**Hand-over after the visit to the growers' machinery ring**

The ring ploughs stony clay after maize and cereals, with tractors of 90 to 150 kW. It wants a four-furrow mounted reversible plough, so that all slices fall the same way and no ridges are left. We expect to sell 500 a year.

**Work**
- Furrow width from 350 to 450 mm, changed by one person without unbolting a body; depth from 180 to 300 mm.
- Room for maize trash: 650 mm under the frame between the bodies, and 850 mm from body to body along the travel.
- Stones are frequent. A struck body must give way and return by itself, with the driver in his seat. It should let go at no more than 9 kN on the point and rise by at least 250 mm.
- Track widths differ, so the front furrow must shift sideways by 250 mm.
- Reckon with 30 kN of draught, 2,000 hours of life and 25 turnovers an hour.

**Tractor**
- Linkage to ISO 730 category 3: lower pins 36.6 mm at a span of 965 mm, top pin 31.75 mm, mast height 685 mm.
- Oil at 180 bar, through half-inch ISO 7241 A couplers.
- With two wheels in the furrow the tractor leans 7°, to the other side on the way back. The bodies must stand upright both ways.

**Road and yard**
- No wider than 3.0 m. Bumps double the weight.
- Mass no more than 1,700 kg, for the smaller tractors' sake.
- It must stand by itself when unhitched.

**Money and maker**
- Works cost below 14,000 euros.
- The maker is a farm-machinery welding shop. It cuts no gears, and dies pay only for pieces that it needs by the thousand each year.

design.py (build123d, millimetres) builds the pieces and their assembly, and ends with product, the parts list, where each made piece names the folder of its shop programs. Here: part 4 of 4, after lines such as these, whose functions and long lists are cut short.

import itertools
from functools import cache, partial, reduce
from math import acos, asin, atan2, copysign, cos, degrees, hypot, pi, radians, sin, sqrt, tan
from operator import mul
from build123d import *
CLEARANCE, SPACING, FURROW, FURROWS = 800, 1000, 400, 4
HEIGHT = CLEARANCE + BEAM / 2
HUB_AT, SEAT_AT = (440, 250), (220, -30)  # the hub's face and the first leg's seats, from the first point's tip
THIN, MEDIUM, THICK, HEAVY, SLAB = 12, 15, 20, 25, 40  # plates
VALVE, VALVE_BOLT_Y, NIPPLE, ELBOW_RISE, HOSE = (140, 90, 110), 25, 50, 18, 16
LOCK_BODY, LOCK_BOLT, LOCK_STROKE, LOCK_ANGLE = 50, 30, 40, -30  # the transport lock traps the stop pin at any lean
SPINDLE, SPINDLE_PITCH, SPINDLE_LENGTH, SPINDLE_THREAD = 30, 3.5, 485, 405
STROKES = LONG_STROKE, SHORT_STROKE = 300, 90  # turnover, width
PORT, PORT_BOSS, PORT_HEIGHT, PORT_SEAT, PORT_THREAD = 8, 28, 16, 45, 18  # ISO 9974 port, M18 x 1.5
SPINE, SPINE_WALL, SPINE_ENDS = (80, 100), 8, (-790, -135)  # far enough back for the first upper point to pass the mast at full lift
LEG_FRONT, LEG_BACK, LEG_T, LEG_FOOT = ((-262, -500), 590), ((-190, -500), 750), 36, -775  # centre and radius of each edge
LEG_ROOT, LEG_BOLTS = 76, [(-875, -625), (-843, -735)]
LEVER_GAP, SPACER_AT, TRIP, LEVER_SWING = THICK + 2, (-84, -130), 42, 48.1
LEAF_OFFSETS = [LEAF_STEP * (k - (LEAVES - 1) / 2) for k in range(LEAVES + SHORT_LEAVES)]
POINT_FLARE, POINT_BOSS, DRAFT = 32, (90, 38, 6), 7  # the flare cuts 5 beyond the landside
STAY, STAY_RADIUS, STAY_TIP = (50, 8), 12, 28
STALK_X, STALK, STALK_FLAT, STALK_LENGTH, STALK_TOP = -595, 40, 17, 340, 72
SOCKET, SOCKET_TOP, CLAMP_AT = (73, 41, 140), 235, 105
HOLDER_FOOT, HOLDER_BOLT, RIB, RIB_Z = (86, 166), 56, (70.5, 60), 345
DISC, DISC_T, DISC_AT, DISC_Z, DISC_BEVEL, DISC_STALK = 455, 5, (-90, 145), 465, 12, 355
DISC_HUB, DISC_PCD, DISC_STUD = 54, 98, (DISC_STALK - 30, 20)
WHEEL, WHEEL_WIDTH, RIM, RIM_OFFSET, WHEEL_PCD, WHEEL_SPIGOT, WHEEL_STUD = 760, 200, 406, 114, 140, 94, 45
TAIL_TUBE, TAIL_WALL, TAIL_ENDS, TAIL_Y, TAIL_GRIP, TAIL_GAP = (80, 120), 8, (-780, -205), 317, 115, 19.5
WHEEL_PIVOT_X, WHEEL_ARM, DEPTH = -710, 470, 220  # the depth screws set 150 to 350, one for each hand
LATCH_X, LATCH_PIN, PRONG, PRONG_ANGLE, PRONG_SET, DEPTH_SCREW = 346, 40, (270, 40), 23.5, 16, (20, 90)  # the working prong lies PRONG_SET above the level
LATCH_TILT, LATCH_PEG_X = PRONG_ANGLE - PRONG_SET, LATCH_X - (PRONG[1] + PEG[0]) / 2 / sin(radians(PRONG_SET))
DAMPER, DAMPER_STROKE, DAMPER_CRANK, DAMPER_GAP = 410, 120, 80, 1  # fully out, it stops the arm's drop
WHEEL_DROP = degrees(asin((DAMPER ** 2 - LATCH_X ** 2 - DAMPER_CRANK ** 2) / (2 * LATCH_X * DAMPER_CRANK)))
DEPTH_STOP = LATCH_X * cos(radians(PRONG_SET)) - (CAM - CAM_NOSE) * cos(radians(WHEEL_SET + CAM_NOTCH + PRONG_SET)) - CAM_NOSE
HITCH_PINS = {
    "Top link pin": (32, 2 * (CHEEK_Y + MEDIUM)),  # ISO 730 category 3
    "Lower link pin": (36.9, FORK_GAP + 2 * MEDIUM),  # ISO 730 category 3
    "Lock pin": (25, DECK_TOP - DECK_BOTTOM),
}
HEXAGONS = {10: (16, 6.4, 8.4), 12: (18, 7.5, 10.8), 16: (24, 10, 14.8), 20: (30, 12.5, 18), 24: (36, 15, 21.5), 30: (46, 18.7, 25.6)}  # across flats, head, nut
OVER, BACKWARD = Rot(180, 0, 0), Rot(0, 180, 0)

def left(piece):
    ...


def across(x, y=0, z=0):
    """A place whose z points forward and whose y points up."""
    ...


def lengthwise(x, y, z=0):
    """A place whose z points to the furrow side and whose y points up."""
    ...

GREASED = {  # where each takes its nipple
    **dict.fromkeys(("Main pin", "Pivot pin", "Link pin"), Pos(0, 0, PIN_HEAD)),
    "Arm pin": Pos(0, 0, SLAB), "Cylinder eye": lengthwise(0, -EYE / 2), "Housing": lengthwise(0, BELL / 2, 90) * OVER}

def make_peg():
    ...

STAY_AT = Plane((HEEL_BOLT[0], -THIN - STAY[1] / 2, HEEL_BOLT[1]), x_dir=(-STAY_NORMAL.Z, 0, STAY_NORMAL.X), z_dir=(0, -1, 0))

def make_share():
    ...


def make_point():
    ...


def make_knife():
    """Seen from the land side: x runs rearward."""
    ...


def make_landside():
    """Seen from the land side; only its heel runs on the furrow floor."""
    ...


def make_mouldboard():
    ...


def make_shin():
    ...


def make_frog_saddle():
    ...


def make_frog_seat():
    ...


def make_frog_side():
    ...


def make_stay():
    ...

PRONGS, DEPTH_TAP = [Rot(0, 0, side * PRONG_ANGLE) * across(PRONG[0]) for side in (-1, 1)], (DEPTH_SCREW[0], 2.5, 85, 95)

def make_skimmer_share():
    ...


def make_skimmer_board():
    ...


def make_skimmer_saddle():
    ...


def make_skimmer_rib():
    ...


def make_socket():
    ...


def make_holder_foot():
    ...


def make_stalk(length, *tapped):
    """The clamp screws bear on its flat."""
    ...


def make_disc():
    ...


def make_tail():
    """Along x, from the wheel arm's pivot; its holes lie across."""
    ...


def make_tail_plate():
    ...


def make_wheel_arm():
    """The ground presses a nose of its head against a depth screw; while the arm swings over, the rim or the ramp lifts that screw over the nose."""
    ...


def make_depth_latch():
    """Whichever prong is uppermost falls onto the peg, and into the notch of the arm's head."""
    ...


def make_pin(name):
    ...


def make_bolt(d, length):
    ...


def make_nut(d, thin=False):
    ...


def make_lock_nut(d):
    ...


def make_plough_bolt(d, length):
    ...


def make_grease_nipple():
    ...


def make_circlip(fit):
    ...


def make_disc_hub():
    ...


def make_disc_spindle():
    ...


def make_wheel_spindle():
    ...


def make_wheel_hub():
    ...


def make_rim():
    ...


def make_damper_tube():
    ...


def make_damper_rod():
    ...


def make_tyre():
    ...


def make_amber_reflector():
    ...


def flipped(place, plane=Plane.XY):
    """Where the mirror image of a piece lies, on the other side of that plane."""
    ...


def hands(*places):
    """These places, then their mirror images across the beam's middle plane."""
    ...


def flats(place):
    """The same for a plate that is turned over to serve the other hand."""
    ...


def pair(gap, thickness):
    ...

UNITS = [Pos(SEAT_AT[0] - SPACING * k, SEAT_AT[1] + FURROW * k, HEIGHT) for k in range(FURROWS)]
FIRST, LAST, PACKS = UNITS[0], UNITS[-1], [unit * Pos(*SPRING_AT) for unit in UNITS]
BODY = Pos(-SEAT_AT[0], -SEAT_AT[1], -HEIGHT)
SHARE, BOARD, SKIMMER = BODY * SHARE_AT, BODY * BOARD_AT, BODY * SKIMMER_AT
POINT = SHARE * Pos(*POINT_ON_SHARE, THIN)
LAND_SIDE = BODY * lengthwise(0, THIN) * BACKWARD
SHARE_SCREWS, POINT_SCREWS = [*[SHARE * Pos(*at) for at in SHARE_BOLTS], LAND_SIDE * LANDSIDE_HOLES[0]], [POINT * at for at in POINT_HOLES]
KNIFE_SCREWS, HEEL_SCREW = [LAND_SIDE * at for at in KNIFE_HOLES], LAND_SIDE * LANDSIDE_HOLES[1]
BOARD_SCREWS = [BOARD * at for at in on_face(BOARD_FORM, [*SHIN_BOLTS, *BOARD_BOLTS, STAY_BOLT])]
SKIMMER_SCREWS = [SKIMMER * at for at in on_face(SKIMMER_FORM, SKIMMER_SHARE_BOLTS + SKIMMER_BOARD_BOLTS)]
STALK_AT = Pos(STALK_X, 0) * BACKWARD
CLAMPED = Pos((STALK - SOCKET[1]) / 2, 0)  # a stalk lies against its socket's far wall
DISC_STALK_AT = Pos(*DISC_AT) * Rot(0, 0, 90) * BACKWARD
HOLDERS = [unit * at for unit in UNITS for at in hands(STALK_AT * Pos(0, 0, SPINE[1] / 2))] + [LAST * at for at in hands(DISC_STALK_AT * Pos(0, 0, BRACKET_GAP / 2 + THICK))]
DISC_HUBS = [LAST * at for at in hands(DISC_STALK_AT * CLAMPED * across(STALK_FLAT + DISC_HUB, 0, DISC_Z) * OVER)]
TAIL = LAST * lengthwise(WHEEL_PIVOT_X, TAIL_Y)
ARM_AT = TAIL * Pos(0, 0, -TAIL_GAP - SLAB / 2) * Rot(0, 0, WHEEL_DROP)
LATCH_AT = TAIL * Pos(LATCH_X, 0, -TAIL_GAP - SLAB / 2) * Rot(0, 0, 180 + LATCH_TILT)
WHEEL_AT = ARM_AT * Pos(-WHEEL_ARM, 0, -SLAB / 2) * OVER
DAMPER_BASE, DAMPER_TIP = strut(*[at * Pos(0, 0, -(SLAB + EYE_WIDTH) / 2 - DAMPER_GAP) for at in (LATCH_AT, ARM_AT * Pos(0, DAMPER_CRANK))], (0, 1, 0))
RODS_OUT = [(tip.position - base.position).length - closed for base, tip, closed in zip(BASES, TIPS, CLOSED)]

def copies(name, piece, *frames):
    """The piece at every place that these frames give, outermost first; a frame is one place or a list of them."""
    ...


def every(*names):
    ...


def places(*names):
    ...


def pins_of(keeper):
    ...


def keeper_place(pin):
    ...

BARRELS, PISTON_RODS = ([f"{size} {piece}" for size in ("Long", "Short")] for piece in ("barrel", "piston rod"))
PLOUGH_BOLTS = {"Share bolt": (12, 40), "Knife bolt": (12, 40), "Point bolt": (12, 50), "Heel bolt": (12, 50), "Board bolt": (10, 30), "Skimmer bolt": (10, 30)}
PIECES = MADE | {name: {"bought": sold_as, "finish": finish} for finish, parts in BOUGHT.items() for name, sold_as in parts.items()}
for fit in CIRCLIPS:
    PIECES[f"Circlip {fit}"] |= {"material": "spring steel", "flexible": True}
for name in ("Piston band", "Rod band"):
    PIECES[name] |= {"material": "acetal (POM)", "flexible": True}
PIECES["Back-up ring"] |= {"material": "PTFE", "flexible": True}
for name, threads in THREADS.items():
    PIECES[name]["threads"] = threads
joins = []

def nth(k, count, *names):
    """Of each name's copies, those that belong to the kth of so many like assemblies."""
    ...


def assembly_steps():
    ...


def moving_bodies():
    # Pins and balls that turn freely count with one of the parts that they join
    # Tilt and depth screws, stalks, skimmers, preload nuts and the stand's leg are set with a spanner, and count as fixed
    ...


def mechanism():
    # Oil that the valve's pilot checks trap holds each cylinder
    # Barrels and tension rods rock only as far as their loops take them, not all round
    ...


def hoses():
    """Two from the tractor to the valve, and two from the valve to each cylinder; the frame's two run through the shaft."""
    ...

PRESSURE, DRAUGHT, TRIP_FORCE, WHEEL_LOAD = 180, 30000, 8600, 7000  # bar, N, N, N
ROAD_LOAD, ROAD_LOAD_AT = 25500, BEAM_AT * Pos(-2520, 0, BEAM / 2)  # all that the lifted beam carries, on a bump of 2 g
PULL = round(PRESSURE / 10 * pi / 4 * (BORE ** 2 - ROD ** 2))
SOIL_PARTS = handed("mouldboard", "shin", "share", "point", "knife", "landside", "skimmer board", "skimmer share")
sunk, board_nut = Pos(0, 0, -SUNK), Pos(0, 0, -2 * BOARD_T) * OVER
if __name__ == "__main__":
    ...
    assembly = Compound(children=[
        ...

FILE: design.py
        *copies("Amber reflector", make_amber_reflector(), PACKS[-2], Pos(0, LEAF_OFFSETS[0])),  # Amber reflector
        *copies("Frog side", make_frog_side(), UNITS, flats(BODY * lengthwise(0, -THIN / 2))),  # Frog side
        *copies("Frog seat", make_frog_seat(), UNITS, flats(SHARE * Pos(0, 0, -1.5 * THIN))),  # Frog seat
        *copies("Right frog saddle", make_frog_saddle(), UNITS, BOARD),  # Right frog saddle
        *copies("Left frog saddle", left(make_frog_saddle()), UNITS, flipped(BOARD)),  # Left frog saddle
        *copies("Right mouldboard", make_mouldboard(), UNITS, BOARD),  # Right mouldboard
        *copies("Left mouldboard", left(make_mouldboard()), UNITS, flipped(BOARD)),  # Left mouldboard
        *copies("Right shin", make_shin(), UNITS, BOARD),  # Right shin
        *copies("Left shin", left(make_shin()), UNITS, flipped(BOARD)),  # Left shin
        *copies("Right share", make_share(), UNITS, SHARE),  # Right share
        *copies("Left share", left(make_share()), UNITS, flipped(SHARE)),  # Left share
        *copies("Right point", make_point(), UNITS, POINT),  # Right point
        *copies("Left point", left(make_point()), UNITS, flipped(POINT)),  # Left point
        *copies("Right knife", make_knife(), UNITS, LAND_SIDE),  # Right knife
        *copies("Left knife", left(make_knife()), UNITS, flipped(LAND_SIDE)),  # Left knife
        *copies("Right landside", make_landside(), UNITS, LAND_SIDE),  # Right landside
        *copies("Left landside", left(make_landside()), UNITS, flipped(LAND_SIDE)),  # Left landside
        *copies("Stay", make_stay(), UNITS, [BODY * STAY_AT.location, flipped(BODY * STAY_AT.location) * Rot(0, 0, 180)]),  # Stay
        *copies("Leg bolt", make_bolt(20, 80), UNITS, hands(*[lengthwise(x, -SEAT_AT[1], z) * OVER for x, z in LEG_BOLTS])),  # Leg bolt
        *copies("Leg nut", make_lock_nut(20), places("Leg bolt"), Pos(0, 0, -THIN - LEG_T) * OVER),  # Leg nut
        *copies("Share bolt", make_plough_bolt(*PLOUGH_BOLTS["Share bolt"]), UNITS, hands(*SHARE_SCREWS), sunk),  # Share bolt
        *copies("Share nut", make_lock_nut(12), UNITS, hands(*SHARE_SCREWS), Pos(0, 0, -2 * THIN) * OVER),  # Share nut
        *copies("Knife bolt", make_plough_bolt(*PLOUGH_BOLTS["Knife bolt"]), UNITS, hands(*KNIFE_SCREWS), sunk),  # Knife bolt
        *copies("Knife nut", make_lock_nut(12), UNITS, hands(*KNIFE_SCREWS), Pos(0, 0, -2 * THIN) * OVER),  # Knife nut
        *copies("Point bolt", make_plough_bolt(*PLOUGH_BOLTS["Point bolt"]), UNITS, hands(*POINT_SCREWS), sunk),  # Point bolt
        *copies("Point nut", make_lock_nut(12), UNITS, hands(*POINT_SCREWS), Pos(0, 0, -2 * THIN - POINT_BOSS[2]) * OVER),  # Point nut
        *copies("Heel bolt", make_plough_bolt(*PLOUGH_BOLTS["Heel bolt"]), UNITS, hands(HEEL_SCREW), sunk),  # Heel bolt
        *copies("Heel nut", make_lock_nut(12), UNITS, hands(HEEL_SCREW), Pos(0, 0, -2 * THIN - STAY[1]) * OVER),  # Heel nut
        *copies("Board bolt", make_plough_bolt(*PLOUGH_BOLTS["Board bolt"]), UNITS, hands(*BOARD_SCREWS), sunk),  # Board bolt
        *copies("Board nut", make_lock_nut(10), UNITS, hands(*BOARD_SCREWS), board_nut),  # Board nut
        *copies("Holder foot", make_holder_foot(), HOLDERS, Pos(0, 0, THICK / 2)),  # Holder foot
        *copies("Socket", make_socket(), [*[at * Pos(0, 0, THICK) for at in HOLDERS], *[unit * at for unit in UNITS for at in hands(STALK_AT * Pos(0, 0, SOCKET_TOP))]]),  # Socket
        *copies("Clamp screw", make_bolt(16, 35), places("Socket"), CLAMPED * across(STALK_FLAT + 35, 0, CLAMP_AT)),  # Clamp screw
        *copies("Clamp nut", make_nut(16, thin=True), places("Socket"), across(SOCKET[0] / 2, 0, CLAMP_AT)),  # Clamp nut
        *copies("Holder bolt", make_bolt(16, 160), UNITS, [Pos(STALK_X, side * HOLDER_BOLT, SPINE[1] / 2 + THICK) for side in (-1, 1)]),  # Holder bolt
        *copies("Holder nut", make_lock_nut(16), places("Holder bolt"), Pos(0, 0, -SPINE[1] - 2 * THICK) * OVER),  # Holder nut
        *copies("Skimmer stalk", make_stalk(STALK_LENGTH), UNITS, hands(STALK_AT * Pos(0, 0, STALK_TOP)), CLAMPED),  # Skimmer stalk
        *copies("Skimmer rib", make_skimmer_rib(), UNITS, flats(Pos(STALK_X, 0, -RIB_Z) * Rot(0, 0, -45) * lengthwise(SOCKET[0] / 2, 0))),  # Skimmer rib
        *copies("Right skimmer saddle", make_skimmer_saddle(), UNITS, SKIMMER),  # Right skimmer saddle
        *copies("Left skimmer saddle", left(make_skimmer_saddle()), UNITS, flipped(SKIMMER)),  # Left skimmer saddle
        *copies("Right skimmer board", make_skimmer_board(), UNITS, SKIMMER),  # Right skimmer board
        *copies("Left skimmer board", left(make_skimmer_board()), UNITS, flipped(SKIMMER)),  # Left skimmer board
        *copies("Right skimmer share", make_skimmer_share(), UNITS, SKIMMER),  # Right skimmer share
        *copies("Left skimmer share", left(make_skimmer_share()), UNITS, flipped(SKIMMER)),  # Left skimmer share
        *copies("Skimmer bolt", make_plough_bolt(*PLOUGH_BOLTS["Skimmer bolt"]), UNITS, hands(*SKIMMER_SCREWS), sunk),  # Skimmer bolt
        *copies("Skimmer nut", make_lock_nut(10), UNITS, hands(*SKIMMER_SCREWS), board_nut),  # Skimmer nut
        *copies("Foot bolt", make_bolt(16, 40), HOLDERS[-2:], [Pos(0, side * HOLDER_BOLT, THICK) for side in (-1, 1)]),  # Foot bolt
        *copies("Disc stalk", make_stalk(DISC_STALK, DISC_STUD), LAST, hands(DISC_STALK_AT * Pos(0, 0, DISC_Z - DISC_STUD[0])), CLAMPED),  # Disc stalk
        *copies("Disc spindle", make_disc_spindle(), DISC_HUBS),  # Disc spindle
        *copies("Disc hub", make_disc_hub(), DISC_HUBS),  # Disc hub
        *copies("Disc", make_disc(), DISC_HUBS, OVER),  # Disc
        *copies("Disc bolt", make_bolt(12, 20), places("Disc"), Pos(0, 0, DISC_T), PolarLocations(DISC_PCD / 2, 4).locations),  # Disc bolt
        *copies("Tail", make_tail(), TAIL, Pos(0, 0, TAIL_TUBE[0] / 2)),  # Tail
        *copies("Tail plate", make_tail_plate(), places("Tail"), Pos(TAIL_ENDS[1] - WHEEL_PIVOT_X, 0), pair(TAIL_TUBE[0], THIN)),  # Tail plate
        *copies("Latch pin", make_pin("Latch pin"), TAIL, Pos(LATCH_X, 0)),  # Latch pin
        *copies("Latch peg", make_peg(), TAIL, Pos(LATCH_PEG_X, 0) * OVER),  # Latch peg
        *copies("Depth latch", make_depth_latch(), LATCH_AT),  # Depth latch
        *copies("Depth nut", make_nut(DEPTH_SCREW[0], thin=True), LATCH_AT, PRONGS),  # Depth nut
        *copies("Depth screw", make_bolt(*DEPTH_SCREW), places("Depth nut"), Pos(0, 0, DEPTH_STOP - PRONG[0] - HEXAGONS[DEPTH_SCREW[0]][1])),  # Depth screw
        *copies("Wheel arm", make_wheel_arm(), ARM_AT),  # Wheel arm
        *copies("Arm pin", make_pin("Arm pin"), ARM_AT, Pos(0, 0, SLAB / 2) * OVER),  # Arm pin
        *copies("Damper pin", make_pin("Damper pin"), ARM_AT, Pos(0, DAMPER_CRANK, SLAB / 2)),  # Damper pin
        *copies("Damper tube", make_damper_tube(), DAMPER_BASE),  # Damper tube
        *copies("Damper rod", make_damper_rod(), DAMPER_TIP),  # Damper rod
        *copies("Wheel spindle", make_wheel_spindle(), WHEEL_AT),  # Wheel spindle
        *copies("Wheel nut", make_lock_nut(30), WHEEL_AT, Pos(0, 0, -SLAB) * OVER),  # Wheel nut
        *copies("Wheel hub", make_wheel_hub(), WHEEL_AT),  # Wheel hub
        *copies("Rim", make_rim(), WHEEL_AT, Pos(0, 0, RIM_OFFSET)),  # Rim
        *copies("Tyre", make_tyre(), places("Rim")),  # Tyre
        *copies("Wheel bolt", make_bolt(16, 25), places("Rim"), Pos(0, 0, 3), PolarLocations(WHEEL_PCD / 2, 5).locations),  # Wheel bolt
        *copies("Grease nipple", make_grease_nipple(), [at * nipple for name, nipple in GREASED.items() for at in places(name)]),  # Grease nipple
        *copies("Circlip 25", make_circlip(25), map(keeper_place, pins_of("Circlip 25"))),  # Circlip 25
        *copies("Circlip 30", make_circlip(30), map(keeper_place, pins_of("Circlip 30"))),  # Circlip 30
        *copies("Circlip 40", make_circlip(40), map(keeper_place, pins_of("Circlip 40"))),  # Circlip 40
        *copies("Circlip 50", make_circlip(50), map(keeper_place, pins_of("Circlip 50"))),  # Circlip 50
        *copies("Circlip 70", make_circlip(70), map(keeper_place, pins_of("Circlip 70"))),  # Circlip 70
    ])

    product = {
        "name": "Four-furrow reversible plough",
        "yearly": 500,
        "pieces": PIECES,
        "bodies": moving_bodies(),
        "order": assembly_steps(),
        "joins": [
            *joins, *[[keeper, pin, "snap"] for pin, keeper in zip(every(*HITCH_PINS), every("Linch pin"))],
            ["White reflector-1", "Right mast side-1", "glue"], ["Amber reflector-1", nth(FURROWS - 2, FURROWS, "Long leaf")[0], "glue"]],
        **mechanism(),
        "couples": [{"follows": "sledge", "drive": "spindle", "ratio": -SPINDLE_PITCH / 360, "between": ["Spindle nut-1", "Spindle-1"]}],
        "cables": hoses(),
        "stands": False, "part_of": "tractor", "mounted": every("Top link pin", "Lower link ball"),  # at work it hangs on the linkage; parked, it stands on its bodies and stand
        "digs": every(*SOIL_PARTS, "Disc"),
        "show": [{"move": {"leg 1": TRIP}, "seconds": 0.7}, {"move": {"leg 1": 0, "transport lock": LOCK_STROKE}, "seconds": 0.6}, {"move": {"width rod": SHORT_STROKE - RODS_OUT[1]}, "seconds": 0.7},
                 {"move": {"turnover": 120, "depth latch": LATCH_TILT}, "seconds": 1.8}, {"move": {"turnover": 180, "wheel arm": 2 * WHEEL_DROP}, "seconds": 1.4},
                 {"move": {"width rod": 0, "depth latch": 2 * LATCH_TILT}, "seconds": 0.8}],
        "carries": [{"on": every("Right shin"), "newtons": DRAUGHT, "way": [-1, 0, 0]}],
        "spec": {
            "size": [5480, 2340, 2 * HEIGHT],
            "work": [{"drive": "width rod", "by": "fluid", "out": "beam", "travel": 11, "newtons": 1.5 * DRAUGHT * 500, "rated": PULL},
                     {"drive": "spindle", "by": "arm", "out": "sledge", "travel": 250, "newtons": 13500}],  # wound with the plough lowered
            "loads": [{"on": "Right point-1", "newtons": TRIP_FORCE, "way": [-1, 0, 0]}, {"on": "Tyre-1", "newtons": WHEEL_LOAD, "way": [0, 0, 1]},
                      {"on": "Beam-1", "newtons": ROAD_LOAD, "way": [0, 0, -1], "at": tuple(ROAD_LOAD_AT.position)}, *[{"in": barrel, "bar": PRESSURE} for barrel in every(*BARRELS)]],
            "flows": [{"of": "oil", "bar": PRESSURE, "in": tuple((at * Pos(0, -NIPPLE / 2, ELBOW_RISE)).position), "out": tuple((at * Pos(0, 0, -PORT_HEIGHT - 9)).position), "bore": 5} for at in places("Elbow")[:2]]},
    }
